We build feed modules for the woodworking lines of a large furniture manufacturer, which reopens our prices every year. Each module needs one AC servo axis: a motor on the machine and its electronic drive in the cabinet. Our present source is too dear. We need 10,000 sets a year at about 240 dollars each, with room to fall.

The axis is horizontal, homes at every start and need not hold without power. The motor meets dust, oil mist and hosing at up to 40 °C. The drive hangs on a back plate between other devices. Fitters read and set it there without a computer, and a brushing sleeve must not change a setting.

The motor must fit existing machines: 130 mm square face, 110 h7 pilot 5 mm high, four 9 mm holes on a 145 mm circle, shaft 57 mm long, 22 h6 over its front 49 mm, with a 6 mm key. Existing cables have size 28 circular plugs (4 and 15 pins), high-density D-subs (44 and 15 pins) and RJ45.

The maker should be a motor and drive firm with machining, sheet-metal, winding and board assembly shops, and suppliers for castings, forgings, mouldings, profiles, pressings, sintered parts and standard components.

| Need | Target |
|---|---|
| Torque, rated / peak | 10 / 25 N m |
| Speed, power | 1,500 rpm, 1.5 kW |
| Supply | 220 V, three-phase |
| Feedback | at least 8,000 counts a turn |
| Stops from full speed | 0.005 kg m² load, every 3 s |
| Side load at mid-key | 600 N, bearing life 20,000 h |
| Motor behind its face | 240 mm at most |
| Motor above shaft axis, capped | 125 mm at most |
| Drive with its own plugs and links | 65 wide, 190 high, 230 mm deep at most |
| Mass of set | 15 kg at most |
| Protection | motor IP65, drive IP20, IEC 61800-5-1 |

**Design reasoning**

**1. What the axis has to do**

10 N m at 157 rad/s is 1.57 kW. The hard cases are 25 N m peaks, 600 N on the shaft, and a stop every 3 s. With a rotor of about 0.0017 kg m² (estimate), each stop returns ½ × 0.0067 × 157² = 83 J, or 28 W on average.

**2. Direct drive, no brake, a simple encoder**

- A 5 N m motor with a 2:1 gear would save about half the iron's length. The gear stage takes much of that back, and adds backlash, cost and another sealed joint. The shaft is therefore the output.

- The axis need not hold without power, so there is no brake. It homes at each start, so a 2,500-line incremental encoder is enough: four counts a line give 10,000. An absolute encoder would cost more for nothing the user needs.

**3. Ten newton metres inside a 130 mm square**

Twelve teeth and eight poles allow one short coil round each tooth, needle-wound straight onto the stack. A distributed winding has long crossing heads, which use up length and copper.

The stack is 122 mm outside, 74 mm in the bore and 92 mm long. A 60 mm stack would need 9.2 A instead of 6 A, and about 110 W of copper loss instead of 3 × 6² × 0.6 = 65 W, both cold.

Each coil has 36 turns of 1.12 mm wire, four coils in series to a phase. That gives 1.7 N m/A, so 10.2 N m at 6 A, and needs 166 V at rated load and speed. Fifty turns would need 166 × 50/36 = 231 V, more than the supply.

The magnets are 20 × 7 × 92 mm with an R22 crown, which widens the gap toward their edges and lowers cogging. A 0.4 mm glass band holds them and leaves a 1 mm air gap.

**4. A frame that grips the iron and lets the bolts in**

The housing is a 6063 extrusion, because its section is constant. Its corners are cut back to a 64.5 mm barrel radius, so the 13 mm heads of the M8 mounting screws clear it by 1.5 mm.

The stator is 0.2 mm larger than its seat. Aluminium outgrows steel by 0.0014 mm/K at this diameter, so the grip lasts to about 160 °C. A 4 mm pin keys the stack as well. The fit stretches the housing 0.16 %, about 110 MPa on average and more under the grooves; 6063-T6 may yield from 170 MPa, so that peak must be worked out.

The flange's M5 heads sit 1 mm below the mounting face. O-rings seal both shields, and a lip seal the shaft.

Both shields are earthed through their screws, which paint and anodising would insulate. The seats under the heads are therefore cut bare, and the housing's threads are cut after anodising.

**5. The shaft and its side load**

- The bearing must pass over the 22 mm shaft, so the front one is a 6205. It is located; the rear 6204 floats on a wave washer, so heat can lengthen the shaft.
- The load acts 48 mm ahead of the front bearing, and the bearings are 134.5 mm apart. The front one carries 600 × 182.5/134.5 = 814 N. With 14 kN capacity that is (14,000/814)³ = 5,090 million turns, or 56,000 h at 1,500 rpm.
- At the keyway's end (18.5 mm effective), 12 N m of bending and 25 N m of torsion give about 40 MPa combined. C45 yields above 300 MPa and endures about 250 MPa alternating, against 120 MPa with a notch factor of 3.

| Shaft axis | Needed | Given |
|---|---|---|
| Rated torque | 10 N m | 10.2 N m at 6 A, magnets cold |
| Peak current | 15 A, 21 A crest | 30 A module, trip at 27 A |
| Front bearing | 20,000 h | 56,000 h |

**6. Sockets over a thin wall**

Over the bore the housing's top is only 3.8 mm thick and the winding's end lies close below, so the power socket's tails and leads have no room there. A cast riser lifts the socket 23 mm and covers the lead window and earth screw. The encoder's socket sits on the rear cover.

The power socket's metal shell stands on rubber, so only its screws earth it. It is nickel-plated, because paint would insulate it from them.

**7. A 1.5 kW drive in a 65 mm slot**

Control and power circuits on one board would make the drive about 60 mm deeper, past 230 mm. The control board therefore stands over the power board on 40 mm spacers, and the case is 58 mm wide.

One A380 casting is back plate, heat sink and chassis. An extruded sink would need a separate plate and brackets. The casting's fins are 3.3 mm thick at the root and thin out with 1.7° of draft. A 40 mm fan blows up through them: 11 m³/h carries 60 W (estimated loss) with a 16 K rise in free flow. With the braking resistor's 28 W it is 24 K; the fins' own rise and drag must still be worked out.

The 50 ohm, 40 W braking resistor is screwed to the same casting. At 380 V it takes 7.6 A, or 2.9 kW.

**8. Settings at the cabinet**

Six digits and five keys sit in a face set 3.7 mm behind the front, under a clear hinged cover. It can be read through when shut, and keeps sleeves off the keys.

**Making, at 10,000 a year**

- Flange, rear shield, encoder cover, riser, heat sink: die-cast A380, drafted, machined where they locate, mount, seal, cool or earth (the riser only where it earths), and drilled. The motor's earth seats and the riser's threads are cut after painting.
- Housing: extruded, bored, anodised; the earth seat and the threads are then cut bare.
- Laminations: 0.5 mm M400-50A from progressive dies, which lock the sheets into packs with 0.25 mm pegs. This saves welding or bonding.
- Shaft: C45, turned, hardened under the seal, ground.
- End insulators: moulded PBT-GF30. Liners and wedges: extruded PET. Balance rings: turned aluminium.
- Shell, side cover, panel, fan guard: moulded PC-ABS V0; the panel is then printed with its warning. Flip cover: moulded PC.
- Gaskets and labels: die-cut NBR and PET. Boards: FR4.
- Bought: magnets, bearings, seals, encoder, sockets, fan, resistor, power parts, plugs, screws.

**Wiring**

Three phase leads and an earth lead go to the power socket, fifteen thin leads to the encoder socket. Dabs of silicone keep the phase and encoder leads off the rotor. Two ribbon cables link the drive's boards.

**Assembly**

1. Line the stack, fit insulators, wind, wedge, solder on the connection ring, varnish.
2. Heat the housing to 170 °C, push in the stator, pin it.
3. Build the rotor and fix it in the flange; guide both into the housing.
4. Fit riser and power socket, rear shield, encoder, cover and encoder socket.
5. Put the cooled power parts loose into their board, screw the board and then the parts to the heat sink, and solder last, so no lead is strained.
6. Add shell, control board, side cover, front panel and plugs.

For service, the front panel unsnaps and two screws free the side cover. Braking lifts the bus to 380 V, so its 1,170 µF can still hold ½ × 0.00117 × 380² = 84 J after switch-off. Two 75 kohm, 1 W resistors in series across each of the three capacitors drain them. Together they make 50 kohm, so the bus falls to 60 V in 50,000 × 0.00117 × ln(380/60) = 108 s. A warning to be printed on the front panel, not drawn yet, asks for 5 minutes, which is enough even if one pair fails.

**Check against the brief**

| Target | Verdict |
|---|---|
| 10 / 25 N m | Calculated 10.2 / 25.5, a thin margin, lost once the magnets pass about 40 °C (NdFeB loses about 0.11 % per kelvin): the currents and cut-off must rise or the stack grow; then to be tested |
| 1,500 rpm, 1.5 kW on 220 V | To be tested; 166 V needed |
| Feedback | Met, 10,000 counts; 8,000 needed |
| Stops every 3 s | 28 W of the resistor's 40 W; its derating on the warm casting must be calculated, and its temperature tested |
| Side load, bearing life | Met by calculation for fatigue, 56,000 h against 20,000; grease life not shown, to be calculated |
| Existing machines, cables | Met as drawn: 130 mm face, 110 h7 pilot 5 high, 9 mm holes on 145, shaft 57 long, 22 h6 over 49, 6 mm key; plug sizes and pin counts match, pin order to be compared |
| Motor length | Met, 213 of 240 mm |
| Height above axis | Met, 113.5 of 125 mm |
| Drive size | Met: 58 wide, 178 high with the cover opened to its stop, about 206 mm deep over the link wire (limits 65, 190, 230) |
| Mass | Met, 12.8 kg estimated, of 15 |
| IP65, IP20 | To be tested |
| IEC 61800-5-1 | To be tested |
| Price | Not costed; parts, tools and labour must be, against 240 dollars; die-casting, interlocked sheets, tooth coils and the incremental encoder serve it |

Weak spots:

- Braking at 25 N m from full speed returns about 3.5 kW (3.9 kW at the shaft less 0.4 kW lost in the copper), more than the resistor takes. The drive's software, not in the model yet, must therefore hold braking to 19 N m above 1,200 rpm, which returns 2.8 kW at most (3.0 kW at the shaft less 0.2 kW); a stop then takes 45 ms instead of 42.
- Changing an encoder means unsoldering fifteen leads.
- The riser and both shields are earthed only through their screws in the housing, and the power socket's shell through its screws in the riser; the resistance of these paths must be measured.
- Nothing in the winding senses temperature. The software must therefore keep a running mean of each phase's squared current, with a time constant of 60 s, and cut off at 6.6 A (higher if the currents are raised for warm magnets), where the copper makes 3 × 6.6² × 0.6 = 78 W cold, and about 109 W at 120 °C, where its resistance is 39 % higher. The mean starts at 6 A after each switch-on, so 15 A can then last 60 × ln((225 − 36)/(225 − 43.6)) = 2.5 s, in which 405 W cold, or 563 W at 120 °C, warm the 0.9 kg of copper by 3 to 4 K. A shaft held still at 10 N m can be cut off too, since one phase may then carry 8.5 A. The limit has to be tested at 40 °C.
- The control supply, and the precharge resistor's pulse rating (57 J at each switch-on), need bench tests.

design.py (build123d, millimetres) builds the pieces and their assembly, and ends with product, the parts list, where each made piece names the folder of its shop programs. Its other words: bodies: what moves as one, the first standing still; joins: how the copies of a body hold; joints: a tree, each at 0 in the pose drawn; holds_by: the pair that keeps a setting, or hand, or load; stops: copies that meet at the end of a range; order: each copy with the way it comes from, and how far; show: about six seconds of the product at work; stands: false if it is held, hung or bolted down; mounted: what a wall, door or bench holds; yearly: how many are made in a year; spec: the ratings, loads, sizes and flows of such a product; drives: what moves each axis; tools: tool points with their payload; harnesses: wires and cables with their ends, holds and runs, cut to length. Part 1 of 3:

FILE: design.py
"""AC servo kit: 130 mm flange motor (1.5 kW, 10 N m, 1500 rpm, 6 A) and its 220 V drive."""
import functools
import math

from build123d import *


# ---- Motor. Its pieces have z along the shaft, rearward from the mounting face, and y up.
FRAME, FRAME_R, FLANGE_T = 130, 10, 14
PILOT_D, PILOT_BORE, PILOT_H = 110, 100, 5  # standard 130 frame: pilot 110 h7
MOUNT_PCD, MOUNT_D = 145, 9  # standard 130 frame: 4 x M8
TIE_PCD, TIE_ANGLE, TIE_SINK_D, TIE_SINK = 136, 59.5, 10, 6
HUB_D, HUB_Z, RIB_W, RIB_Z, DISH_Z = 63, -3, 3.5, -1.5, 2
WEB, HUB_END, TIE_POCKET = 4, 25.5, ((62.6, -9), (55.6, -28), (62.6, -28))
STOCK, CAST_R, EDGE_BREAK = 0.6, 0.8, 0.4  # left on cast faces for the cutter; inside corners of castings; what facing leaves of a cast chamfer
HOUSING_END, SHIELD_END, MOTOR_END = 149, 160, 213
LOBE, WAIST_R = 41.5, 64.5  # half width of a ribbed side; the barrel between two sides
GROOVES, GROOVE_FIRST, GROOVE_PITCH, GROOVE_W, GROOVE_DEEP, GROOVE_ROOT_R = 8, 6.2, 4.5, 2.7, 8, 63.6
FLUTES, FLUTE_W, FLUTE_DEEP = (52.5, 56.5, 60.5), 2, 0.7
FRONT_BORE, STATOR_BORE, REAR_BORE, SPIGOT_H, SPIGOT_PLAY = 120, 121.8, 122.4, 4.5, 0.04  # the stator's seat is 0.2 tight and grips up to 160 C
FRONT_CORD, REAR_CORD, CORD, CORD_GROOVE_W, CORD_GROOVE_DEEP, CORD_AT = 117, 120, 1.5, 2, 1.15, 2  # O-rings on the spigots
LEAD_WINDOW, LEAD_WINDOW_Z = (16, 10), 138
SEAL_D, SEAL_W, SEAL_NOTCHES, SHOULDER_D = 40, 7, 6, 45
FRONT_BEARING, FRONT_BEARING_Z = (25, 52, 15), 6  # 6205, located
REAR_BEARING, REAR_BEARING_Z, WAVE_H = (20, 47, 14), 141, 2.2  # 6204, floating on a wave washer
BORE_CLIP, SHAFT_CLIP = (55, 2.15, 2), (23.9, 1.3, 1.2)  # DIN 472 and DIN 471: groove diameter, groove width, ring
SHAFT_D, SHAFT_TIP, COLLAR_Z = 22, -57, -8  # standard 130 frame: 22 h6
KEY_W, KEY_L, KEY_DEEP, KEY_TIGHT, KEY_Z = 6, 40, 3.5, 0.03, SHAFT_TIP + 22.5  # DIN 6885 A, keyway P9
CORE_SEAT, CORE_COLLAR, CORE_COLLAR_END, STUB_D, STUB_Z, SHAFT_END = 36, 39, 129, 9, 163, 181
JOURNAL_TIGHT, CORE_TIGHT, BALANCE_TIGHT = 0.01, 0.035, 0.08  # interference of bearings (k5), rotor core and balance rings
# 12 teeth, 8 poles, 4 coils of 36 turns in series to a phase: 0.6 ohm, 1.7 N m/A, 104 V at 1000 rpm, 166 V at rated load and speed
SHEET, STACK, STACK_Z = 0.5, 92, 30
LOCK_D, LOCK_H, LOCK_TIGHT, STATOR_LOCK_R = 2, 0.25, 0.02, 50  # half-sheared pegs, by which the die presses the sheets into packs
STATOR_D, STATOR_ID, TEETH, TOOTH_W, SLOT_IN, SLOT_OUT, SLOT_MOUTH = 122, 74, 12, 10.5, 38.5, 55.5, 3
PEG_R, PEG_D, PEGS, PEG_PLAY = 57, 2.5, 6, 0.4  # pilot holes, which also locate the insulators; the play takes up their shrinkage
PIN_D, PIN_L, PIN_Z, PIN_TIGHT, PIN_NOTCH = 4, 6, 112, 0.02, (4.1, 2.3)  # keys the stator, with its leads under the window
LINER, LINER_R, LINER_OVER, WEDGE_FOOT, WEDGE_STEM, WEDGE_OVER = 0.5, 0.3, 2.7, 0.6, 1, 8  # over: beyond each end of the stack
INSULATOR_T, INSULATOR_H, SADDLE_H, SADDLE_R, CHEEK_T = 2, 11.5, 3.5, 0.8, 1.4
COIL_IN, COIL_WIDEST, COIL_OUT, NEEDLE_LANE, TAIL_R, TAIL_Y, TAIL_D = 39.7, 53.4, 54.3, 3, 49, 4, 1.2
RING_BOARD_D, RING_BOARD_ID, LEAD_PAD_R, LEAD_PAD_ANGLES = 116, 72, 41, (102, 90, 78)
POLES, CORE_FLAT, MAGNET_T, MAGNET_W, CROWN_R, BAND_T = 8, 28.6, 7, 20, 22, 0.4
CORE_HOLE_R, CORE_HOLE_D, CORE_HOLES, BALANCE_D, BALANCE_T = 24, 3, 4, 70, 3.5
RISER, RISER_CORNER = (42, 40, 22.2), 2
RISER_FLOOR, RISER_SCREWS, RISER_WINDOW, RISER_SEAT_D = 2.5, (25, 10), (-8.5, 8.5, -8.5, 15), 6.6
EARTH_Z, EARTH_SEAT_L, EARTH_SEAT_W, SPOT_FACE = 125.5, 10, 12, 0.2  # seats that carry the protective earth are cut to bare metal
POWER_SOCKET_Z, ENCODER_SOCKET_Z, ENCODER_SEAT = 128, 185, 55
SOCKET_FLANGE, SOCKET_T, SOCKET_PITCH, SOCKET_D, SOCKET_H, SOCKET_TAIL, SOCKET_BORE = 38, 4, 31, 31, 24, 5, 23  # standard size 28 circular socket
CAP_D, CAP_H, CAP_T, CAP_TAB = 35, 16, 1.5, 28
FLAT_WASHER, SPRING_WASHER = (3.2, 7, 0.5), (3.1, 5.6, 1)  # ISO 7089 and DIN 7980, M3
GASKET_SHEET, GASKET = 1, 0.8  # as cut, and squeezed by a fifth
LUG_T, LOCK_WASHER = 0.8, {3: (3.2, 0.4), 4: (4.3, 0.5)}  # an earth wire's ring terminal under its washer; DIN 6797 A: bore, thickness
COVER_FOOT_D, COVER_D, COVER_WALL, COVER_FIN_H, COVER_PCD, COVER_BOSS_W = 93, 75, 3, 47, 82, 41
COVER_SIDES, COVER_BAND, COVER_FINS, COVER_FIN_FIRST, COVER_FIN_PITCH, COVER_FIN_W = (0, 180, 270), 16, 3, 11.5, 4.8, 2.8
MOTOR_LABEL, MOTOR_LABEL_Z = (36, 56), 62
ENCODER_D, ENCODER_END, ENCODER_PCD = 48, 188, 60

# ---- Drive. Side pieces have x rearward from the front, y up and z to the right; front pieces have x to the right, y up and z forward.
DRIVE_AT, DRIVE_TURN = (-110.4, -43.8, 0), 44.4
WIDTH, HEIGHT, DEPTH, WALL, DRAFT = 58, 162, 170, 2, 0.6
SEAM, SHELL_END, SHELL_W = 19, 165.5, 55.5
SHUT_OFF, INSIDE_R = 3, 0.8  # lean of the shell's rear edges, where its mould shuts steel on steel; the panel's inside corners
FOOT_END, BELLY, ROOF_END, REAR_TOP = 41, 8, 75, 155
VENT_ROWS, VENT_Y, VENT_PITCH, VENT_H, VENT_W = 6, 36.5, 20, 15, 3.4
FRONT_VENTS, REAR_VENTS, ROOF_VENTS = (48.5, 54.5, 60.5), (142.5, 148.5, 154.5, 160.5), (47, 53, 59, 65, 71)
SNAPS, TAB_W, TAB_END, TAB_T, SNAP_WINDOW, BARB = (17, 145), 14, 31, 1.3, (22, 27, 10), 0.5  # tab thickness and barb height
DRIVE_LABEL, DRIVE_LABEL_AT, LABEL_T, LABEL_RECESS = (52, 81), (100, 87), 0.1, 0.3
STEP_Y, STEP = 126, 3.7  # the keypad lies this far behind the front
NOTCH_W, NOTCH_Y, NOTCH_DEEP, PIVOT_Y, PIVOT_DEEP, PIVOT_D = 2, 153, 15, 157.5, 10.5, 3
EAR_X, EAR_T, PIVOT_L, FRICTION_D, EAR_PINCH = 0.1, 1.2, 0.8, 4.6, 0.2  # each ear of the flip cover is sprung by the pinch on its shoulder
LID_T, LID_TOP, LID_OPEN, LID_OVER, EAR_R, GRIP_X = 1.5, 161, 90, 14, 3.6, 10.5
LATCH_AT, LATCH_SLOT, TONGUE_T, TONGUE_L, TONGUE_LEAD = (23.7, 129.2), (7, 2.8), 1.4, 3.2, (0.7, 1.2)
DISPLAY_Y, DISPLAY_WINDOW, DISPLAY, DIGIT_PITCH = 148, (34, 10.4), (16, 9.6, 5.5), 4.8
KEYS, KEY_PITCH, KEY_Y, KEY_HOLE, KEY_TRAVEL = 5, 8.5, 135.3, 4.5, 0.25
LAMP_AT, LAMP_LEGS_X = (13, 113), 9
PLUG_X, PLUG_W, PLUG_OUT, PLUG_CAP, PLUG_SEAM, WIRE_X, SLOT_X = 8.3, 14.3, 12, 4, 0.2, 13.6, 20.2
HEADER_FRONT, HEADER_L, HEADER_H, HEADER_PINS_X = 5, 12, 8.4, 19
MAINS, BRAKE, OUTPUT = (5, 7.62, 86.6), (3, 7.62, 50), (4, 5.08, 22.2)  # standard spring plugs: poles, pitch, height of the middle
PORT_X, PORT_FLANGE, JACK_POST, UNC_4 = 44.2, 2.2, (4.75, 5.8, 5, 4), 2.84  # standard D-sub posts, 4-40 UNC
IO_PORT, ENCODER_PORT = (61.2, 47.04, 38.4, (15, 15, 14)), (18.1, 25, 16.3, (5, 5, 5))  # D-sub HD, shells B and E: height, posts, shell, rows
JACK_Y, JACK, JACK_PITCH, JACK_PEGS, JACK_WIRE_PITCH = 105.5, (12.6, 32, 16), 15.6, 27, 1.02  # twin RJ45 8P8C
PORT_LOCK_DEEP, JACK_PEG_DEEP = 13.9, 6
BOARD_T, POWER_FACE, SPACER = 1.6, 10.5, 40
SPACERS = ((24, 129), (34, 153), (47, 42), (30, 8.5))
BOARD_SCREWS, POSTS, COVER_SCREWS = ((111, 100), (157, 120), (157, 25.5)), ((161, 68), (161, 146)), ((100, 29), (100, 126))
KEYPAD_DEEP, KEYPAD_SCREWS, KEYPAD_HEADER = 10.2, ((7.6, 146), (50.4, 146)), (38, 142)
LINK_HEADER, CONTROL_END, KEYPAD_LINK_X, BOARD_TOP = (84.5, 50.5), 67, 50, 157.5
CONTROL_STEP = (57, 99)  # above this corner the control board keeps 7 from the bus capacitors
ACCESS_D, LEAD_HOLE, POWER_LEAD_HOLE, CHOPPER_HOLE, BRIDGE_HOLE, HEADER_HOLE = 6.4, 1, 1.5, 1.2, 1.5, 1.4  # in the power board
SINK_X, SINK_Y, SINK_SEAT, SINK_UNDER, SINK_ROOT, PLATE_H = 100, 21, 19.5, 20, 24.5, 165
FINS, FIN_FIRST, FIN_PITCH, FIN_ROOT, FIN_DRAFT = 6, 119, 8, 3.3, 1.7
HANG_Z, HANG_Y, HANG_D = (8, 50), (5.5, 160.5), 5
HANG_ROOM = (8, 11)  # depth and height kept free for the lower screws' heads and washers
MODULE_AT, MODULE, MODULE_ROWS, POWER_LEAD = (128, 49.4), (44.4, 22, 5.4), 25.2, (1, 0.55)  # SDIP-25L
MODULE_SCREWS, MODULE_SCREWS_Y, MODULE_SLOT = 39.3, 0.8, 3.5  # SDIP-25L: its open screw slots lie nearer to the logic leads
MODULE_LOGIC = (0, 2.35, 5.95, 8.3, 10.65, 14.25, 16.6, 20.2, 22.55, 24.9, 28.5, 30.85, 34.45, 36.8, 39.15, 41.5)
MODULE_POWER = (41.45, 36.75, 32.05, 27.35, 20.85, 14.35, 9.65, 4.95, 0.25)
BRIDGES, BRIDGE, BRIDGE_PINS_Y = ((113, 119), (139, 119)), (22, 18.5, 3.5), 17  # GBU
CHOPPER_AT, CHOPPER, CHOPPER_TAB = (147, 99), (15.9, 10.2, 4.6), (6.6, 2.6)  # TO-220F, fully insulated
CHOPPER_PINS = ((-14.5, -2.54), (-18, 0), (-14.5, 2.54))  # gate, collector, emitter
SENSOR_AT, SENSOR_FLATS, SENSOR_H, SENSOR_STUD = (110, 40), 6, 5, 4  # thermistor behind a corner of the power module, on the heat sink's other face
RESISTOR_AT, RESISTOR, RESISTOR_SCREWS, RESISTOR_NOTCH_Y = (110, 98), (11, 70, 20), 78, 51
FAN_AT, FAN, FAN_T, FAN_PITCH, GUARD_T = (135, 37.5), 40, 10, 32, 2
SINK_EARTH, EARTH_PAD, MAINS_EARTH = (110, 29), (21, 7.5), (110.5, 155.5, 29)

# ---- Sizes that follow from these
SHEETS, STACK_END, CROWN_AT = round(STACK / SHEET), STACK_Z + STACK, CORE_FLAT + MAGNET_T - CROWN_R
CORE_BORE, BALANCE_BORE = CORE_SEAT - CORE_TIGHT, CORE_SEAT - BALANCE_TIGHT
FRONT_BEARING_END, REAR_BEARING_END = FRONT_BEARING_Z + FRONT_BEARING[2], REAR_BEARING_Z + REAR_BEARING[2]
COVER_H, CONTROL_FACE = MOTOR_END - SHIELD_END - GASKET, POWER_FACE + SPACER
KEY_XS = [WIDTH / 2 + KEY_PITCH * (k - (KEYS - 1) / 2) for k in range(KEYS)]
DISPLAY_XS = [WIDTH / 2 + s * (DISPLAY[0] / 2 + 0.2) for s in (-1, 1)]
MODULE_HOLES = [(MODULE_AT[0] + s * MODULE_SCREWS / 2, MODULE_AT[1] + MODULE_SCREWS_Y) for s in (-1, 1)]
LOGIC_PINS, POWER_PINS = ([(x - MODULE_LOGIC[-1] / 2, s * MODULE_ROWS / 2) for x in row] for row, s in ((MODULE_LOGIC, 1), (MODULE_POWER, -1)))
BRIDGE_PINS = [(5.08 * (k - 1.5), BRIDGE_PINS_Y) for k in range(4)]
SINK_SEATS = [(MODULE_AT, MODULE[0] + 3, MODULE[1] + 1), *[((x, y + 2), BRIDGE[0] + 1, BRIDGE[1]) for x, y in BRIDGES],
              ((CHOPPER_AT[0] - 3, CHOPPER_AT[1]), CHOPPER[0], CHOPPER[1] + 2)]  # they end short of the leads
LAMP_PINS = [(LAMP_LEGS_X, LAMP_AT[1] + s * 1.27) for s in (-1, 1)]
RESISTOR_HOLES = [(RESISTOR_AT[0], RESISTOR_AT[1] + s * RESISTOR_SCREWS / 2) for s in (-1, 1)]
FAN_SCREWS = [(FAN_AT[0] + s * FAN_PITCH / 2, FAN_AT[1] + s * FAN_PITCH / 2) for s in (-1, 1)]
PITCH = {UNC_4: 0.635, 3: 0.5, 4: 0.7, 5: 0.8, 6: 1}
UP, DOWN, CUT = (0, 0, 1), (0, 0, -1), Mode.SUBTRACT


# ---- Features that many pieces use; each works on the part being built
def polar(r, angle):
    return r * math.cos(math.radians(angle)), r * math.sin(math.radians(angle))


def swung(p, angle):
    c, s = polar(1, angle)
    return p[0] * c - p[1] * s, p[0] * s + p[1] * c


def bolt_circle(d, count, start=0):
    return [polar(d / 2, start + 360 * k / count) for k in range(count)]


def corners(w, h):
    return [(s * w / 2, t * h / 2) for s in (-1, 1) for t in (-1, 1)]


def outline(points, radius=0, plane=Plane.XY):
    with BuildSketch(plane) as flat:
        with BuildLine():
            Polyline(*points, close=True)
        make_face()
        if radius:
            fillet(flat.vertices(), radius)
    return flat.sketch


def oblong(x0, x1, y0, y1, radius=0):
    return outline([(x0, y0), (x1, y0), (x1, y1), (x0, y1)], radius)


def centred(at, w, h, radius=0):
    return oblong(at[0] - w / 2, at[0] + w / 2, at[1] - h / 2, at[1] + h / 2, radius)


def prism(sketch, z0, z1, draft=0, mode=Mode.ADD):
    """Extrudes a sketch from z0 to z1, narrowing by the draft."""
    solids = [Solid.extrude(face, (0, 0, z1 - z0)) for face in sketch.moved(Pos(0, 0, z0)).faces()]
    if draft:
        foot = Plane((0, 0, z0), z_dir=(0, 0, z1 - z0))
        solids = [solid.draft(solid.faces().sort_by(Axis.Z)[1:-1], foot, draft) for solid in solids]
    return add(solids, mode=mode)


def block(x0, x1, y0, y1, z0, z1, mode=Mode.ADD):
    return prism(oblong(x0, x1, y0, y1), z0, z1, mode=mode)


def turned(profile, mode=Mode.ADD):
    """Revolves a closed profile of (diameter, z) about z."""
    return revolve(outline([(d / 2, z) for d, z in profile], plane=Plane.XZ), Axis.Z, mode=mode)


def pegs(spots, d, z0, z1, draft=0, mode=Mode.ADD):
    """Round bosses or holes along z, of diameter d at z0."""
    with BuildSketch() as flat:
        with Locations(*spots):
            Circle(d / 2)
    return prism(flat.sketch, z0, z1, draft, mode)


def rod(start, along, d, length, mode=Mode.ADD):
    with Locations(Plane(start, z_dir=along)):
        Cylinder(d / 2, length, align=(Align.CENTER, Align.CENTER, Align.MIN), mode=mode)


def blend(builder, z, radius, near=0, far=FRAME):
    """Rounds the edges that lie at the height z, between two radii."""
    level = builder.edges().filter_by(Plane.XY).filter_by_position(Axis.Z, z - 0.01, z + 0.01)
    fillet(level.filter_by(lambda edge: near < math.hypot((edge @ 0.5).X, (edge @ 0.5).Y) < far), radius)


def plain(at, along, d, depth, **more):
    return dict(at=at, along=along, d=d, depth=depth, **more)


def tapped(at, along, size, deep):
    return plain(at, along, size - PITCH[size], deep + 4 * PITCH[size], tap=size, tap_depth=deep)


def drill(holes):
    """Drilled holes, with their threads at the major diameter and their countersinks."""
    cutters = []
    for hole in holes:
        d = hole.get("ream", hole["d"])
        r, mouth, sink = d / 2, hole.get("tap", d) / 2, hole.get("countersink", 0) / 2
        side = [(sink, 0), (mouth, sink - mouth)] if sink else [(mouth, 0)]
        side += [(mouth, hole["tap_depth"]), (r, hole["tap_depth"])] if "tap" in hole else []
        section = Face(Wire.make_polygon([(x, 0, z) for x, z in [(0, 0), *side, (r, hole["depth"]), (0, hole["depth"])]]))
        cutters.append(Plane(hole["at"], z_dir=hole["along"]) * Solid.revolve(section, 360, Axis.Z))
    add(cutters, mode=CUT)


def spokes(r0, r1, width, count, start=0):
    with BuildSketch() as flat:
        with PolarLocations((r0 + r1) / 2, count, start):
            Rectangle(r1 - r0, width)
    return flat.sketch


TIES, MOUNTS = bolt_circle(TIE_PCD, 4, TIE_ANGLE), bolt_circle(MOUNT_PCD, 4, 45)
COVER_BOLTS, ENCODER_BOLTS = bolt_circle(COVER_PCD, 4, 45), bolt_circle(ENCODER_PCD, 3, 270)
SOCKET_BOLTS = corners(SOCKET_PITCH, SOCKET_PITCH)
STATOR_LOCKS, ROTOR_LOCKS = bolt_circle(2 * STATOR_LOCK_R, TEETH), bolt_circle(2 * CORE_HOLE_R, POLES, 180 / POLES)
FLANGE_HOLES = [plain((*p, 0), UP, MOUNT_D, FLANGE_T + 4, countersink=11.5) for p in MOUNTS] + [plain((*p, TIE_SINK), UP, 5.5, 11) for p in TIES]
HOUSING_HOLES = ([tapped((*p, z), way, 5, 14) for p in TIES for z, way in ((FLANGE_T, UP), (HOUSING_END, DOWN))]
                 + [tapped((x, FRAME / 2, POWER_SOCKET_Z + z), (0, -1, 0), 3, 7) for x, z in corners(*RISER_SCREWS)]
                 + [tapped((0, FRAME / 2, EARTH_Z), (0, -1, 0), 4, 6)]
                 + [plain((0, FRAME / 2, PIN_Z), (0, -1, 0), PIN_D - 0.2, PIN_L + 2, ream=PIN_D - PIN_TIGHT)])
SHIELD_HOLES = ([plain((*p, SHIELD_END - TIE_SINK), DOWN, 5.5, 8) for p in TIES] + [tapped((*p, SHIELD_END), DOWN, 4, 9) for p in COVER_BOLTS]
                + [tapped((*p, SHIELD_END), DOWN, 3, 7) for p in ENCODER_BOLTS])
COVER_HOLES = ([plain((*p, 0), UP, 4.5, COVER_FIN_H + 2) for p in COVER_BOLTS]
               + [tapped((x, ENCODER_SEAT, ENCODER_SOCKET_Z - SHIELD_END - GASKET + z), (0, -1, 0), 3, 7.5) for x, z in SOCKET_BOLTS])
RISER_HOLES = [tapped((*p, RISER[2]), DOWN, 3, 8) for p in SOCKET_BOLTS] + [plain((*p, -GASKET), UP, 3.4, RISER_FLOOR + 3) for p in corners(*RISER_SCREWS)]
SHAFT_HOLES = [tapped((0, 0, SHAFT_TIP), UP, 6, 22) | {"countersink": 8}, tapped((0, 0, SHAFT_END), DOWN, 4, 10) | {"countersink": 5}]
SINK_HOLES = ([tapped((*p, SINK_SEAT), UP, 3, 6) for p in (*MODULE_HOLES, *BRIDGES, CHOPPER_AT)] + [tapped((*p, POWER_FACE), UP, 3, 7.5) for p in BOARD_SCREWS]
              + [tapped((*p, SINK_ROOT), DOWN, 3, 6) for p in (*RESISTOR_HOLES, SENSOR_AT)] + [tapped((*SINK_EARTH, SINK_ROOT), DOWN, 4, 6)]
              + [tapped((*p, SHELL_W), DOWN, 3, 7) for p in COVER_SCREWS] + [tapped((x, SINK_Y, z), (0, 1, 0), 3, 9) for x, z in FAN_SCREWS]
              + [tapped(MAINS_EARTH, (0, -1, 0), 4, 9)] + [plain((*p, SINK_UNDER), UP, 3.2, 6.5) for p in POSTS])


# ---- Motor: frame
def spigot(bore, face, way):
    """Outside of a shield's spigot, from the joint face to its tip: O-ring groove and lead-in."""
    d = bore - SPIGOT_PLAY
    root, near, far = d - 2 * CORD_GROOVE_DEEP, CORD_AT - CORD_GROOVE_W / 2, CORD_AT + CORD_GROOVE_W / 2
    return [(x, face + way * z) for x, z in ((d, 0), (d, near), (root, near), (root, far), (d, far), (d, SPIGOT_H - 0.5), (d - 1, SPIGOT_H))]


FLANGE_BORE = [(FRONT_BEARING[1] + 1, HUB_END), (FRONT_BEARING[1], HUB_END - 0.5), (FRONT_BEARING[1], FRONT_BEARING_Z), (SHOULDER_D, FRONT_BEARING_Z),
               (SHOULDER_D, HUB_Z + SEAL_W + 0.5), (SEAL_D, HUB_Z + SEAL_W + 0.5), (SEAL_D, HUB_Z + 1)]


def corner_pockets(points, face, floor):
    """Cores the heavy corners of a shield out from its joint face."""
    with BuildPart() as pockets:
        for side in range(0, 360, 90):
            prism(outline([swung(p, side) for p in points], 1.6), face, floor, 3.5)
            prism(outline([swung(p, side) for p in TIE_POCKET], 1.3), face, floor, 3.5)
    return pockets.part


def flange_pockets():
    edge, face, floor = TIE_POCKET[0][0], FLANGE_T + STOCK, WEB + 1
    with BuildPart() as pockets:
        add(corner_pockets([*[polar(61.6, a) for a in (53, 39, 25)], (edge, 9), (edge - 1, 57), (57, edge - 1), (42.5, edge - 1), (42.5, 54)], face, floor))
        pegs(MOUNTS, MOUNT_D + 6, floor, face, 3.5, CUT)
        prism(spokes(PILOT_D / 2, FRAME, RIB_W + 2, 4, 45), floor, face, 3.5, CUT)
        prism(spokes(SEAL_D / 2 + 1.6, FRONT_BEARING[1] / 2 - 1.5, 8, 12), FRONT_BEARING_Z + STOCK, DISH_Z + 0.5, 5)  # between the lands of the bearing's shoulder
    return pockets.part


def shield_pockets():
    edge, side = TIE_POCKET[0][0], LOBE - RIB_W
    return corner_pockets([(edge, 9), (edge, side), (49.5, side), (56, 28)], HOUSING_END - STOCK, SHIELD_END - WEB)


@functools.cache
def flange_casting():
    back = FLANGE_T + STOCK
    with BuildPart() as casting:
        prism(centred((0, 0), FRAME, FRAME, FRAME_R), back, -STOCK, 1.3)
        chamfer(casting.faces().sort_by(Axis.Z)[0].edges(), STOCK + EDGE_BREAK)
        pegs([(0, 0)], PILOT_D + 1.4, -STOCK, -PILOT_H, 2.5)
        pegs([(0, 0)], FRONT_BORE + 1.4, back, FLANGE_T + SPIGOT_H + STOCK, 2.5)
        turned([(0, -PILOT_H), (PILOT_BORE + 0.6, -PILOT_H), (PILOT_BORE - 0.6, DISH_Z - 1), (PILOT_BORE - 2.6, DISH_Z), (0, DISH_Z)], CUT)
        turned([(0, DISH_Z + WEB), (101, DISH_Z + WEB), (106, DISH_Z + 1), (111, DISH_Z + 1), (113, DISH_Z + 2), (114.8, HUB_END), (0, HUB_END)], CUT)  # room for the coil heads
        turned([(0, HUB_Z), (HUB_D - 1, HUB_Z), (HUB_D, HUB_Z + 0.5), (HUB_D + 1, DISH_Z), (HUB_D + 1, DISH_Z + WEB), (HUB_D - 1, DISH_Z + WEB + 1),
                (HUB_D - 2.6, HUB_END + STOCK), (0, HUB_END + STOCK)])
        prism(spokes(HUB_D / 2 - 2, PILOT_BORE / 2 + 2, RIB_W + 0.6, 4, 45), DISH_Z, RIB_Z, 6)
        prism(spokes(HUB_D / 2 - 3, FRONT_BORE / 2 - 2, RIB_W, 4), DISH_Z + 1, FLANGE_T, 3.5)  # inner ribs
        turned([(0, HUB_Z), (SEAL_D - 1.8, HUB_Z), (SEAL_D - 0.8, FRONT_BEARING_Z + STOCK), (FRONT_BEARING[1] - 2.2, FRONT_BEARING_Z + STOCK),
                (FRONT_BEARING[1] - 0.7, HUB_END + STOCK), (0, HUB_END + STOCK)], CUT)
        blend(casting, RIB_Z, 1.2, HUB_D / 2 + 2, PILOT_BORE / 2 - 2)
        blend(casting, DISH_Z, CAST_R, far=PILOT_BORE / 2 - 4)
        blend(casting, DISH_Z + WEB, CAST_R, HUB_D / 2 - 2, HUB_D / 2 + 2)
        add(flange_pockets(), mode=CUT)
        pegs(MOUNTS, MOUNT_D - 0.5, -STOCK, back, 2.5, CUT)
        pegs(TIES, TIE_SINK_D, -STOCK, TIE_SINK - SPOT_FACE, 3.8, CUT)
        pegs(TIES, 5, TIE_SINK - SPOT_FACE, back, 3.3, CUT)
    return casting.part


def make_flange():
    with BuildPart() as flange:
        add(flange_casting())
        turned([(PILOT_D - 1, -PILOT_H), (PILOT_D, 0.5 - PILOT_H), (PILOT_D, 0), (2 * FRAME, 0), (2 * FRAME, -PILOT_H)], CUT)
        turned([(2 * FRAME, FLANGE_T), *spigot(FRONT_BORE, FLANGE_T, 1), (PILOT_BORE, FLANGE_T + SPIGOT_H), (PILOT_BORE, HUB_END), (2 * FRAME, HUB_END)], CUT)
        turned([(0, HUB_END + 1), (HUB_D, HUB_END + 1), (HUB_D, HUB_END), *FLANGE_BORE, (SEAL_D + 2, HUB_Z), (0, HUB_Z)], CUT)
        pegs([(0, 0)], BORE_CLIP[0], FRONT_BEARING_END, FRONT_BEARING_END + BORE_CLIP[1], mode=CUT)
        pegs(TIES, TIE_SINK_D, -1, TIE_SINK, mode=CUT)  # bare seats for the screws, which earth the flange
        drill(FLANGE_HOLES)
    return flange.part


def body_section(radius=0.8):
    """The frame's square with its corners cut away for the mounting bolts."""
    with BuildSketch() as section:
        RectangleRounded(FRAME, 2 * LOBE, radius)
        RectangleRounded(2 * LOBE, FRAME, radius)
        Circle(WAIST_R)
    return section.sketch


def housing_section():
    with BuildSketch() as section:
        add(body_section())
        grooves = []
        for side in range(0, 360, 90):
            for t in (s * (GROOVE_FIRST + k * GROOVE_PITCH) for s in (-1, 1) for k in range(GROOVES)):
                if side == 90 and abs(t) < RISER[0] / 2:
                    continue  # plain under riser and label
                root = max(math.sqrt(GROOVE_ROOT_R**2 - (abs(t) - GROOVE_W / 2) ** 2), FRAME / 2 - GROOVE_DEEP)
                if abs(t - TIES[3][1]) < GROOVE_PITCH:
                    root = FRAME / 2 - 1.5  # shallow over the screws
                grooves.append(oblong(round(root, 1), FRAME / 2 + 1, t - GROOVE_W / 2, t + GROOVE_W / 2).rotate(Axis.Z, side))
            grooves += [centred((x, s * LOBE), FLUTE_W, 2 * FLUTE_DEEP).rotate(Axis.Z, side) for x in FLUTES for s in (-1, 1)]
        add(grooves, mode=CUT)
    return section.sketch


HOUSING_BORE = [(REAR_BORE + 0.8, HOUSING_END), (REAR_BORE, HOUSING_END - 0.8), (REAR_BORE, STACK_END + 1.5), (STATOR_BORE, STACK_END + 0.5),
                (STATOR_BORE, STACK_Z), (FRONT_BORE, STACK_Z), (FRONT_BORE, FLANGE_T + 0.8), (FRONT_BORE + 0.8, FLANGE_T)]


def make_housing():
    with BuildPart() as housing:
        prism(housing_section(), FLANGE_T, HOUSING_END)
        turned([(0, HOUSING_END), *HOUSING_BORE, (0, FLANGE_T)], CUT)
        with BuildSketch(Plane.XZ.offset(-FRAME / 2)):
            with Locations((0, LEAD_WINDOW_Z)):
                SlotOverall(*LEAD_WINDOW)
        extrude(amount=8, mode=CUT)
        with BuildSketch(Plane.XZ.offset(-FRAME / 2)):  # seat of the earth terminal
            with Locations((0, EARTH_Z + EARTH_SEAT_L / 2)):
                SlotCenterToCenter(EARTH_SEAT_L, EARTH_SEAT_W, rotation=90)
        extrude(amount=SPOT_FACE, mode=CUT)
        drill(HOUSING_HOLES)
    return housing.part


SHIELD_BORE = [(REAR_BEARING[1] + 1, REAR_BEARING_Z - 1), (REAR_BEARING[1] + 0.02, REAR_BEARING_Z - 0.5), (REAR_BEARING[1] + 0.02, REAR_BEARING_END + WAVE_H)]


@functools.cache
def shield_casting():
    face, floor, hub = HOUSING_END - STOCK, SHIELD_END - WEB, REAR_BEARING_Z - 1 - STOCK
    with BuildPart() as casting:
        prism(body_section(1.5), face, SHIELD_END + STOCK, 1.4)
        chamfer(casting.faces().sort_by(Axis.Z)[-1].edges(), STOCK + EDGE_BREAK)
        pegs([(0, 0)], REAR_BORE + 1.4, face, face - SPIGOT_H, 2.5)
        turned([(0, hub), (115.5, hub), (113.8, floor - 1.5), (111, floor), (0, floor)], CUT)
        pegs([(0, 0)], REAR_BEARING[1] + 9, floor, hub, 2.4)
        prism(spokes(26, 59, RIB_W, 4, 45), floor, HOUSING_END, 3.7)
        pegs(COVER_BOLTS, 9, floor, SHIELD_END - 14, 3)
        blend(casting, floor, CAST_R, REAR_BEARING[1] / 2 + 2, PILOT_D / 2 - 1)
        pegs(ENCODER_BOLTS, 7, floor, SHIELD_END - 11.5, 3.5)
        prism(spokes(26, ENCODER_PCD / 2, RIB_W + 1, 3, 270), floor, SHIELD_END - 11, 3.7)
        seat = REAR_BEARING_END + WAVE_H - STOCK
        turned([(0, hub), (REAR_BEARING[1] - 0.7, hub), (REAR_BEARING[1] - 2.1, seat), (26, seat), (25.2, SHIELD_END + 1), (0, SHIELD_END + 1)], CUT)
        add(shield_pockets(), mode=CUT)
        pegs(TIES, TIE_SINK_D, SHIELD_END + STOCK, SHIELD_END - TIE_SINK + SPOT_FACE, 3.8, CUT)
        pegs(TIES, 5, SHIELD_END - TIE_SINK + SPOT_FACE, face, 4, CUT)
    return casting.part


def make_shield():
    with BuildPart() as shield:
        add(shield_casting())
        block(-FRAME, FRAME, -FRAME, FRAME, SHIELD_END, SHIELD_END + 1, CUT)
        turned([(2 * FRAME, HOUSING_END), *spigot(REAR_BORE, HOUSING_END, -1), (PILOT_BORE, HOUSING_END - SPIGOT_H), (PILOT_BORE, SHIELD_BORE[0][1]),
                *SHIELD_BORE, (0, SHIELD_BORE[-1][1]), (0, STACK_END), (2 * FRAME, STACK_END)], CUT)
        pegs(TIES, TIE_SINK_D, SHIELD_END + 1, SHIELD_END - TIE_SINK, mode=CUT)  # bare seats for the screws, which earth the shield
        drill(SHIELD_HOLES)
    return shield.part


def cover_section(d, inset=0):
    """A round of diameter d with the socket's boss on top."""
    with BuildSketch() as section:
        Circle(d / 2)
        add(oblong(inset - COVER_BOSS_W / 2, COVER_BOSS_W / 2 - inset, 0, ENCODER_SEAT - inset))
    return section.sketch


def cover_room():
    with BuildSketch() as room:
        add(cover_section(COVER_D - 2 * COVER_WALL, COVER_WALL + 0.2))
        add([centred((COVER_D / 2 - 2, 0), 10, COVER_BAND - 2 * COVER_WALL, 1.6).rotate(Axis.Z, a) for a in COVER_SIDES])  # hollows the bands
        with Locations(*[(s * COVER_BOSS_W / 2, ENCODER_SEAT) for s in (-1, 1)]):
            RectangleRounded(15.6, 22.4, 2, mode=CUT)  # metal for the socket's screws
    return room.sketch


def cover_core():
    with BuildPart() as core:
        prism(cover_room(), -STOCK, COVER_FIN_H - COVER_WALL, 1.45)
        pegs([(0, 0)], COVER_D - 2 * COVER_WALL - 3, COVER_FIN_H - COVER_WALL, COVER_H - COVER_WALL, 6)
        blend(core, COVER_H - COVER_WALL, 1.5)
    return core.part


@functools.cache
def cover_casting():
    with BuildPart() as casting:
        with BuildSketch(mode=Mode.PRIVATE) as fins:
            ribs = [(0, COVER_BAND), *[(s * (COVER_FIN_FIRST + COVER_FIN_PITCH * k), COVER_FIN_W) for s in (-1, 1) for k in range(COVER_FINS)]]
            add([centred((COVER_D / 2, y), 22, wide).rotate(Axis.Z, a) for a in COVER_SIDES for y, wide in ribs])
        prism(fins.sketch, COVER_WALL, COVER_FIN_H, 0.9)
        pegs([(0, 0)], COVER_FOOT_D - 1, 0, COVER_H, 4.5, Mode.INTERSECT)
        pegs([(0, 0)], COVER_FOOT_D, -STOCK, COVER_WALL, 3)
        turned([(0, 0), (COVER_D, 0), (COVER_D - 2.5, COVER_H - 2), (COVER_D - 6.5, COVER_H), (0, COVER_H)])
        pegs(COVER_BOLTS, 10, 0, COVER_FIN_H, 1)
        prism(spokes(30, COVER_PCD / 2, 8, 4, 45), 0, COVER_FIN_H, 1)
        prism(oblong(-COVER_BOSS_W / 2, COVER_BOSS_W / 2, 0, ENCODER_SEAT + 1, 1.5), -STOCK, COVER_FIN_H, 0.8)
        add(cover_core(), mode=CUT)
    return casting.part


def make_encoder_cover():
    with BuildPart() as cover:
        add(cover_casting())
        block(-FRAME, FRAME, -FRAME, FRAME, -1, 0, CUT)
        block(-FRAME, FRAME, ENCODER_SEAT, FRAME, -1, FRAME, CUT)
        rod((0, ENCODER_SEAT, ENCODER_SOCKET_Z - SHIELD_END - GASKET), (0, -1, 0), SOCKET_BORE, 6, CUT)
        drill(COVER_HOLES)
    return cover.part


def make_cover_gasket():
    with BuildPart() as gasket:
        prism(cover_section(COVER_FOOT_D), 0, GASKET_SHEET)
        prism(cover_room(), 0, GASKET_SHEET, mode=CUT)
        pegs(COVER_BOLTS, 4.5, 0, GASKET_SHEET, mode=CUT)
    return gasket.part


def riser_section(more=0):
    with BuildSketch() as section:
        Rectangle(RISER[0] + more, RISER[1] + more)
        chamfer(section.vertices(), RISER_CORNER)
        fillet(section.vertices(), 1)
    return section.sketch


@functools.cache
def riser_casting():
    w, length, h = RISER
    with BuildPart() as casting:
        prism(riser_section(0.4), 0, h, 1)
        with BuildSketch(mode=Mode.PRIVATE) as room:
            Rectangle(w - 8, length - 6.5)
            with Locations(*corners(w, length)):
                Rectangle(w - SOCKET_PITCH + 6, length - SOCKET_PITCH + 6, mode=CUT)
            fillet(room.vertices(), 2)
        prism(room.sketch, h, RISER_FLOOR, 2.2, CUT)
        blend(casting, RISER_FLOOR, CAST_R)
        prism(oblong(*RISER_WINDOW, 3), RISER_FLOOR, 0, 6, CUT)
        pegs(corners(*RISER_SCREWS), RISER_SEAT_D, 0, -GASKET, 10)  # feet, which stand on the housing and set the gasket's squeeze
    return casting.part


def make_riser():
    with BuildPart() as riser:
        add(riser_casting())
        pegs(corners(*RISER_SCREWS), RISER_SEAT_D, RISER_FLOOR - SPOT_FACE, RISER[2], mode=CUT)
        drill(RISER_HOLES)
    return riser.part


def make_riser_gasket():
    inside = (RISER_SCREWS[0] + RISER_SEAT_D) / 2 + 0.3
    with BuildPart() as gasket:
        prism(riser_section(), 0, GASKET_SHEET)
        prism(oblong(-inside, inside, RISER_WINDOW[2] - 2, RISER_WINDOW[3], 3), 0, GASKET_SHEET, mode=CUT)
    return gasket.part


def make_label(size):
    with BuildPart() as label:
        prism(centred((0, 0), *size, 1.5), 0, LABEL_T)
    return label.part


# ---- Motor: stator
def slot_room(inset, radius):
    """The room between two teeth, about +x and inset from the iron: shut across the mouth, with a round floor."""
    flank = TOOTH_W / 2 + inset
    neck, root = (swung((x, flank), -180 / TEETH) for x in (SLOT_IN + inset, math.sqrt((SLOT_OUT - inset) ** 2 - flank**2)))
    with BuildSketch() as room:
        with BuildLine():
            Polyline(root, neck, ((SLOT_IN + inset) / math.cos(math.pi / TEETH), 0), (neck[0], -neck[1]), (root[0], -root[1]))
            ThreePointArc((root[0], -root[1]), (SLOT_OUT - inset, 0), root)
        make_face()
        fillet([v for v in room.vertices() if abs(v.Y) > SLOT_MOUTH / 2], radius)
    return room.sketch


def slot_section():
    with BuildSketch() as slot:
        add(slot_room(0, LINER_R + LINER))
        add(oblong(STATOR_ID / 2 - 1, SLOT_IN + 3, -SLOT_MOUTH / 2, SLOT_MOUTH / 2))
    return slot.sketch


def pin_notch():
    wide, deep = PIN_NOTCH
    return oblong(-wide / 2, wide / 2, STATOR_D / 2 - deep, STATOR_D / 2 + 0.5, LINER_R)


def lamination(section, locks, first):
    """A sheet with pegs below and pits above. The first of a pack is pierced there instead, which parts it from the pack before."""
    with BuildPart() as sheet:
        prism(section, 0, SHEET)
        pegs(locks, LOCK_D - LOCK_TIGHT, SHEET, 0 if first else SHEET - LOCK_H, mode=CUT)
        if not first:
            pegs(locks, LOCK_D, 0, -LOCK_H)
    return sheet.part


def make_stator_sheet(first=False):
    with BuildSketch() as section:
        Circle(STATOR_D / 2)
        Circle(STATOR_ID / 2, mode=CUT)
        add([slot_section().rotate(Axis.Z, 360 / TEETH * (k + 0.5)) for k in range(TEETH)], mode=CUT)
        with PolarLocations(PEG_R, PEGS):
            Circle(PEG_D / 2, mode=CUT)
        add(pin_notch(), mode=CUT)
    return lamination(section.sketch, STATOR_LOCKS, first)


def make_slot_liner():
    """It covers all the slot's iron up to the mouth."""
    with BuildPart() as liner:
        with BuildSketch():
            add(slot_room(0, LINER_R + LINER))
            add(slot_room(LINER, LINER_R), mode=CUT)
            add(centred((SLOT_IN, 0), 6, SLOT_MOUTH), mode=CUT)
        extrude(amount=STACK + 2 * LINER_OVER, dir=UP)
    return liner.part


def make_slot_wedge():
    """Slid into the needle's lane after winding: its foot laps the liner and shuts the mouth, its stem parts the two phases."""
    under, over, toe, half = SLOT_IN + LINER, SLOT_IN + LINER + WEDGE_FOOT, TOOTH_W / 2 + LINER + LINER_R, math.pi / TEETH
    side = [swung((x, toe), -180 / TEETH) for x in (under, over)]
    with BuildPart() as wedge:
        with BuildSketch():
            add(outline([(under / math.cos(half), 0), *side, (over / math.cos(half), 0), *[(x, -y) for x, y in side[::-1]]]))
            add(oblong(under / math.cos(half), SLOT_OUT - LINER - 0.1, -WEDGE_STEM / 2, WEDGE_STEM / 2))
        extrude(amount=STACK + 2 * WEDGE_OVER, dir=UP)
    return wedge.part


def make_insulator():
    nose, wall = STATOR_ID / 2 + 0.1, 2 * SLOT_OUT + 0.2
    with BuildPart() as saddle:
        prism(oblong(nose, PEG_R - 0.5, 0.1 - TOOTH_W / 2, TOOTH_W / 2 - 0.1), 0, SADDLE_H, 0.8)
        fillet(saddle.edges().filter_by(Axis.X).group_by(Axis.Z)[-1], SADDLE_R)
    with BuildPart() as insulator:
        pegs([(0, 0)], 2 * PEG_R + 4.4, 0, INSULATOR_T)
        pegs([(0, 0)], wall + 2 * CHEEK_T, 0, INSULATOR_H, 0.8)  # outer cheek, a closed wall between the coil heads and the frame
        pegs([(0, 0)], wall, 0, INSULATOR_H, -0.8, CUT)
        with PolarLocations(0, TEETH):
            add(saddle.part)
        prism(spokes(nose, nose + CHEEK_T - 0.05, TOOTH_W + 6, TEETH), 0, INSULATOR_H - 1, 0.8)  # inner cheeks
        prism(spokes(nose, COIL_IN, TOOTH_W - 3, TEETH), 0, INSULATOR_H - 1, 0.8)  # ribs that keep the wire out of the wedges' way
        pegs(bolt_circle(2 * PEG_R, PEGS), PEG_D - PEG_PLAY, 0, -1.4, 2)
    return insulator.part


def make_coil():
    """Needle-wound on the tooth, so it leaves a lane down the middle of each slot."""
    inner_w, inner_l, half = TOOTH_W + 2 * LINER, STACK + 2 * SADDLE_H, math.pi / TEETH
    builds = [(x, x * math.tan(half) - NEEDLE_LANE / 2 / math.cos(half) - inner_w / 2) for x in (COIL_IN, COIL_WIDEST)]
    with BuildPart() as coil:
        for x, build in (*builds, (COIL_OUT, TAIL_D)):
            with BuildSketch(Plane.YZ.offset(x)):
                RectangleRounded(inner_w + 2 * build, inner_l + 2 * build, build + SADDLE_R)
        loft(ruled=True)
        with BuildSketch(Plane.YZ):
            RectangleRounded(inner_w, inner_l, SADDLE_R)
        extrude(amount=SLOT_OUT, mode=CUT)
        pegs([(TAIL_R, s * TAIL_Y) for s in (-1, 1)], TAIL_D, inner_l / 2 + 2, STACK / 2 + INSULATOR_H + BOARD_T + 0.8)
    return coil.part


TAILS = [swung((TAIL_R, s * TAIL_Y), 360 / TEETH * k) for k in range(TEETH) for s in (-1, 1)]


def make_ring_board():
    with BuildPart() as board:
        pegs([(0, 0)], RING_BOARD_D, 0, BOARD_T)
        pegs([(0, 0)], RING_BOARD_ID, 0, BOARD_T, mode=CUT)
        pegs(TAILS, TAIL_D + 0.3, 0, BOARD_T, mode=CUT)
    return board.part


# ---- Motor: rotor
FRONT_JOURNAL, REAR_JOURNAL = FRONT_BEARING[0] + JOURNAL_TIGHT, REAR_BEARING[0] + JOURNAL_TIGHT
SHAFT_FRONT = [(SHAFT_D - 2, SHAFT_TIP), (SHAFT_D, SHAFT_TIP + 1), (SHAFT_D, COLLAR_Z), (FRONT_JOURNAL - 1, COLLAR_Z), (FRONT_JOURNAL, COLLAR_Z + 1.2),
               (FRONT_JOURNAL, FRONT_BEARING_END), (31, FRONT_BEARING_END), (31, HUB_END - 1), (CORE_SEAT - 1, HUB_END - 1), (CORE_SEAT, HUB_END + 0.5),
               (CORE_SEAT, STACK_END + BALANCE_T), (CORE_COLLAR, STACK_END + BALANCE_T)]
SHAFT_REAR = [(STUB_D - 1, SHAFT_END), (STUB_D - 0.02, SHAFT_END - 0.5), (STUB_D - 0.02, STUB_Z), (16, STUB_Z), (16, REAR_BEARING_END + 1),
              (REAR_JOURNAL - 1, REAR_BEARING_END + 1), (REAR_JOURNAL, REAR_BEARING_END), (REAR_JOURNAL, REAR_BEARING_Z), (26, REAR_BEARING_Z),
              (26, CORE_COLLAR_END), (CORE_COLLAR - 1, CORE_COLLAR_END), (CORE_COLLAR, CORE_COLLAR_END - 0.5)]


def make_shaft():
    with BuildPart() as shaft:
        turned([(0, SHAFT_TIP), *SHAFT_FRONT, *SHAFT_REAR[::-1], (0, SHAFT_END)])
        turned([(d, FRONT_BEARING_Z - z) for d, z in ((SHAFT_CLIP[0], 0), (SEAL_D, 0), (SEAL_D, SHAFT_CLIP[1]), SHAFT_CLIP[:2])], CUT)
        with BuildSketch(Plane.XZ.offset(-SHAFT_D / 2)):
            with Locations((0, KEY_Z)):
                SlotOverall(KEY_L, KEY_W - KEY_TIGHT, rotation=90)
        extrude(amount=KEY_DEEP, mode=CUT)
        drill(SHAFT_HOLES)
    return shaft.part


def rotor_outline():
    side = MAGNET_W / 2 + 0.1
    seat = [(CORE_FLAT + 0.8, -side), (CORE_FLAT, -side), (CORE_FLAT, side), (CORE_FLAT + 0.8, side)]
    return outline([swung(p, 360 / POLES * k) for k in range(POLES) for p in seat])

def make_rotor_sheet(first=False):
    with BuildSketch() as section:
        add(rotor_outline())
        Circle(CORE_BORE / 2, mode=CUT)
        with PolarLocations(CORE_HOLE_R, CORE_HOLES):
            Circle(CORE_HOLE_D / 2, mode=CUT)
    return lamination(section.sketch, ROTOR_LOCKS, first)


def make_magnet():
    """Its crown widens the air gap toward both edges, which keeps cogging near 1 % of the rated torque."""
    with BuildPart() as magnet:
        with BuildSketch():
            with Locations((CROWN_AT, 0)):
                Circle(CROWN_R)
            add(oblong(CORE_FLAT, STATOR_ID, -MAGNET_W / 2, MAGNET_W / 2), mode=Mode.INTERSECT)
        extrude(amount=STACK)
    return magnet.part


def make_magnet_band():
    """Tape, drawn taut from crown to crown."""
    with BuildPart() as band:
        for r, mode in ((CROWN_R + BAND_T, Mode.ADD), (CROWN_R, CUT)):
            with BuildSketch():
                RegularPolygon(CROWN_AT, POLES)
                offset(amount=r)
            extrude(amount=STACK, mode=mode)
    return band.part


def make_sleeve(bore, d, length):
    with BuildPart() as sleeve:
        turned([(bore, 0), (d, 0), (d, length), (bore, length)])
    return sleeve.part


def make_balance_ring():
    with BuildPart() as ring:
        add(make_sleeve(BALANCE_BORE, BALANCE_D, BALANCE_T))
        chamfer(ring.faces().sort_by(Axis.Z)[-1].edges(), 0.5)
    return ring.part


# ---- Motor: bought parts
def make_inner_ring(size):
    bore, _, width = size
    with BuildPart() as ring:
        add(make_sleeve(bore, bore + 8.6, width))
        add(Pos(0, 0, width / 2 - 2.05) * make_sleeve(bore + 7.4, bore + 9, 4.1), mode=CUT)  # raceway
    return ring.part


def make_outer_ring(size):
    with BuildPart() as ring:
        add(make_sleeve(size[0] + 9, size[1], size[2]))
        chamfer(ring.edges().filter_by(GeomType.CIRCLE).group_by(SortBy.RADIUS)[-1], 0.6)
        add(Pos(0, 0, size[2] / 2 - 2) * make_sleeve(size[0] + 7.5, size[0] + 10, 4))  # row of balls
    return ring.part


def make_seal():
    d = FRONT_BEARING[0]
    with BuildPart() as seal:
        turned([(SEAL_D - 1, 0), (SEAL_D, 0.7), (SEAL_D, SEAL_W - 0.7), (SEAL_D - 1, SEAL_W), (SEAL_D - 4, SEAL_W), (SEAL_D - 4, 2), (d + 4, 2), (d + 5, 6), (d + 3, 6.6),
                (d, 5), (d + 2.8, 2), (d, 0.7), (d, 0.3), (d + 3, 0), (d + 5, 0), (d + 6, 0.6), (SEAL_D - 5, 0.6), (SEAL_D - 4, 0)])
        prism(spokes(d / 2 + 3.4, SEAL_D / 2 - 1.6, 2.4, SEAL_NOTCHES), 0, 1.2, mode=CUT)
    return seal.part


def make_circlip(groove, thickness, width, lug, gap):
    """Sprung into its groove; width is negative for a ring in a bore."""
    eyes = [swung((0, -groove / 2 - math.copysign(lug / 2 + 0.2, width)), s * gap) for s in (-1, 1)]
    with BuildPart() as ring:
        add(make_sleeve(*sorted((groove, groove + 2 * width)), thickness))
        prism(outline([(0, 0), swung((0, -groove), -gap), swung((0, -groove), gap)]), 0, thickness, mode=CUT)
        pegs(eyes, lug, 0, thickness)
        pegs(eyes, lug / 2, 0, thickness, mode=CUT)
    return ring.part


def make_wave_washer():
    rise = (WAVE_H - 0.6) / 2
    rims = [Edge.make_spline([(*polar(d / 2, a), rise + polar(rise, 3 * a)[0]) for a in range(0, 360, 10)], periodic=True) for d in (39.2, 46.6)]
    with BuildPart() as washer:
        extrude(Face.make_surface_from_curves(*rims), amount=0.6, dir=UP)
    return washer.part


def make_o_ring(bore):
    with BuildPart() as ring:
        Torus((bore + CORD) / 2, CORD / 2)
    return ring.part


def make_pin():
    with BuildPart() as pin:
        pegs([(0, 0)], PIN_D, 0, PIN_L)
        chamfer(pin.edges().filter_by(GeomType.CIRCLE), 0.4)
    return pin.part


def make_key():
    with BuildPart() as key:
        with BuildSketch():
            SlotOverall(KEY_L, KEY_W, rotation=90)
        extrude(amount=KEY_W)
        chamfer(key.edges().group_by(Axis.Z)[0] + key.edges().group_by(Axis.Z)[-1], 0.3)
    return key.part


def make_encoder():
    with BuildPart() as encoder:
        turned([(34, SHIELD_END), (36, SHIELD_END), (36, STUB_Z + 1), (ENCODER_D, STUB_Z + 1), (ENCODER_D, ENCODER_END - 1), (ENCODER_D - 2, ENCODER_END),
                (15.1, ENCODER_END), (15.1, STUB_Z + 1), (34, STUB_Z + 1)])
        prism(spokes(17.2, ENCODER_PCD / 2, 4.4, 3, 270), SHIELD_END, SHIELD_END + 0.5)  # spring arms
        pegs(ENCODER_BOLTS, 4.8, SHIELD_END, SHIELD_END + 0.5)
        pegs(ENCODER_BOLTS, 3.2, SHIELD_END, SHIELD_END + 0.5, mode=CUT)
    return encoder.part


def make_encoder_hub():
    with BuildPart() as hub:
        turned([(STUB_D + 1, STUB_Z), (15, STUB_Z), (15, ENCODER_END), (STUB_D, ENCODER_END), (STUB_D, SHAFT_END + 4), (4.4, SHAFT_END + 4), (4.4, SHAFT_END + 0.5),
                (STUB_D, SHAFT_END + 0.5), (STUB_D, STUB_Z + 0.5)])
    return hub.part


POWER_CONTACTS = bolt_circle(13, 4, 270)
ENCODER_CONTACTS = [(3.6 * (k % 5 - 2), 4 * (k // 5 - 1)) for k in range(15)]


def make_socket(contacts, pin):
    with BuildPart() as socket:
        prism(centred((0, 0), SOCKET_FLANGE, SOCKET_FLANGE, 3), GASKET, SOCKET_T)
        turned([(0, -2), (22, -2), (22, SOCKET_T), (SOCKET_D, SOCKET_T), (SOCKET_D, SOCKET_H - 0.8), (SOCKET_D - 1.6, SOCKET_H), (26, SOCKET_H), (26, 10), (0, 10)])
        pegs(contacts, pin, -SOCKET_TAIL, SOCKET_H - 4)  # shell, insulator and pins in one, without the coupling thread
        pegs(SOCKET_BOLTS, 3.4, 0, SOCKET_T, mode=CUT)
    return socket.part


def make_dust_cap():
    """Cap, pull tab, tether and flange gasket in one rubber part."""
    top, edge = SOCKET_H + CAP_T, -SOCKET_FLANGE / 2
    with BuildPart() as cap:
        turned([(0, top), (CAP_D + 1.5, top), (CAP_D + 1.5, SOCKET_H), (CAP_D, SOCKET_H), (CAP_D, top - CAP_H), (SOCKET_D, top - CAP_H), (SOCKET_D, SOCKET_H), (0, SOCKET_H)])
        prism(oblong(0, CAP_TAB, -6, 6, 4), SOCKET_H, top)
        with BuildSketch(Plane.XZ):
            with BuildLine():
                ThreePointArc((edge + 1, top), (edge - 6, top / 2 + 1), (edge - 0.8, 0))
                Polyline((edge - 0.8, 0), (edge + 2, 0), (edge + 2, GASKET), (edge - 0.3, GASKET))
                ThreePointArc((edge - 0.3, GASKET), (edge - 4.8, top / 2 + 1), (edge + 1.4, SOCKET_H))
                Polyline((edge + 1.4, SOCKET_H), (edge + 4, SOCKET_H), (edge + 4, top), (edge + 1, top))
            make_face()
        extrude(amount=3, both=True)
        prism(centred((0, 0), SOCKET_FLANGE + 1, SOCKET_FLANGE + 1, 3), 0, GASKET)
        pegs([(0, 0)], 22, 0, GASKET, mode=CUT)
        pegs(SOCKET_BOLTS, 3.4, 0, GASKET, mode=CUT)
    return cap.part


def make_lock_washer(size):
    bore, thickness = LOCK_WASHER[size]
    with BuildPart() as washer:
        add(make_sleeve(bore, 1.6 * size, thickness))
        prism(spokes(0.7 * size, size, 0.3 * size, 9), 0, thickness)
    return washer.part


def make_spring_washer():
    """Split, and drawn pressed flat."""
    with BuildPart() as washer:
        add(make_sleeve(*SPRING_WASHER))
        block(0, SPRING_WASHER[1], -0.2, 0.2, 0, SPRING_WASHER[2], CUT)
    return washer.part


def make_screw(d, length, head, high, kind="pan"):
    with BuildPart() as screw:
        tip = (0.2 * d, 0.8 * d) if kind == "tapping" else (0.76 * d, 0.12 * d)
        shank = [(0, -length), (tip[0], -length), (d, tip[1] - length)]
        top = 0 if kind == "sunk" else high
        turned(shank + ([(d, -high), (head, 0), (0, 0)] if kind == "sunk" else [(d, 0), (head, 0), (head, high), (0, high)]))
        if kind != "sunk":
            fillet(screw.edges().filter_by(GeomType.CIRCLE).group_by(Axis.Z)[-1], 0.5 if kind == "cap" else 0.55 * high)
        with BuildSketch(Plane.XY.offset(top)):
            if kind in ("cap", "sunk"):
                RegularPolygon((d - 1) / 2, 6, major_radius=False)
            else:
                Rectangle(d, d / 4)
                Rectangle(d / 4, d)
        extrude(amount=-0.55 * high, mode=CUT)
    return screw.part
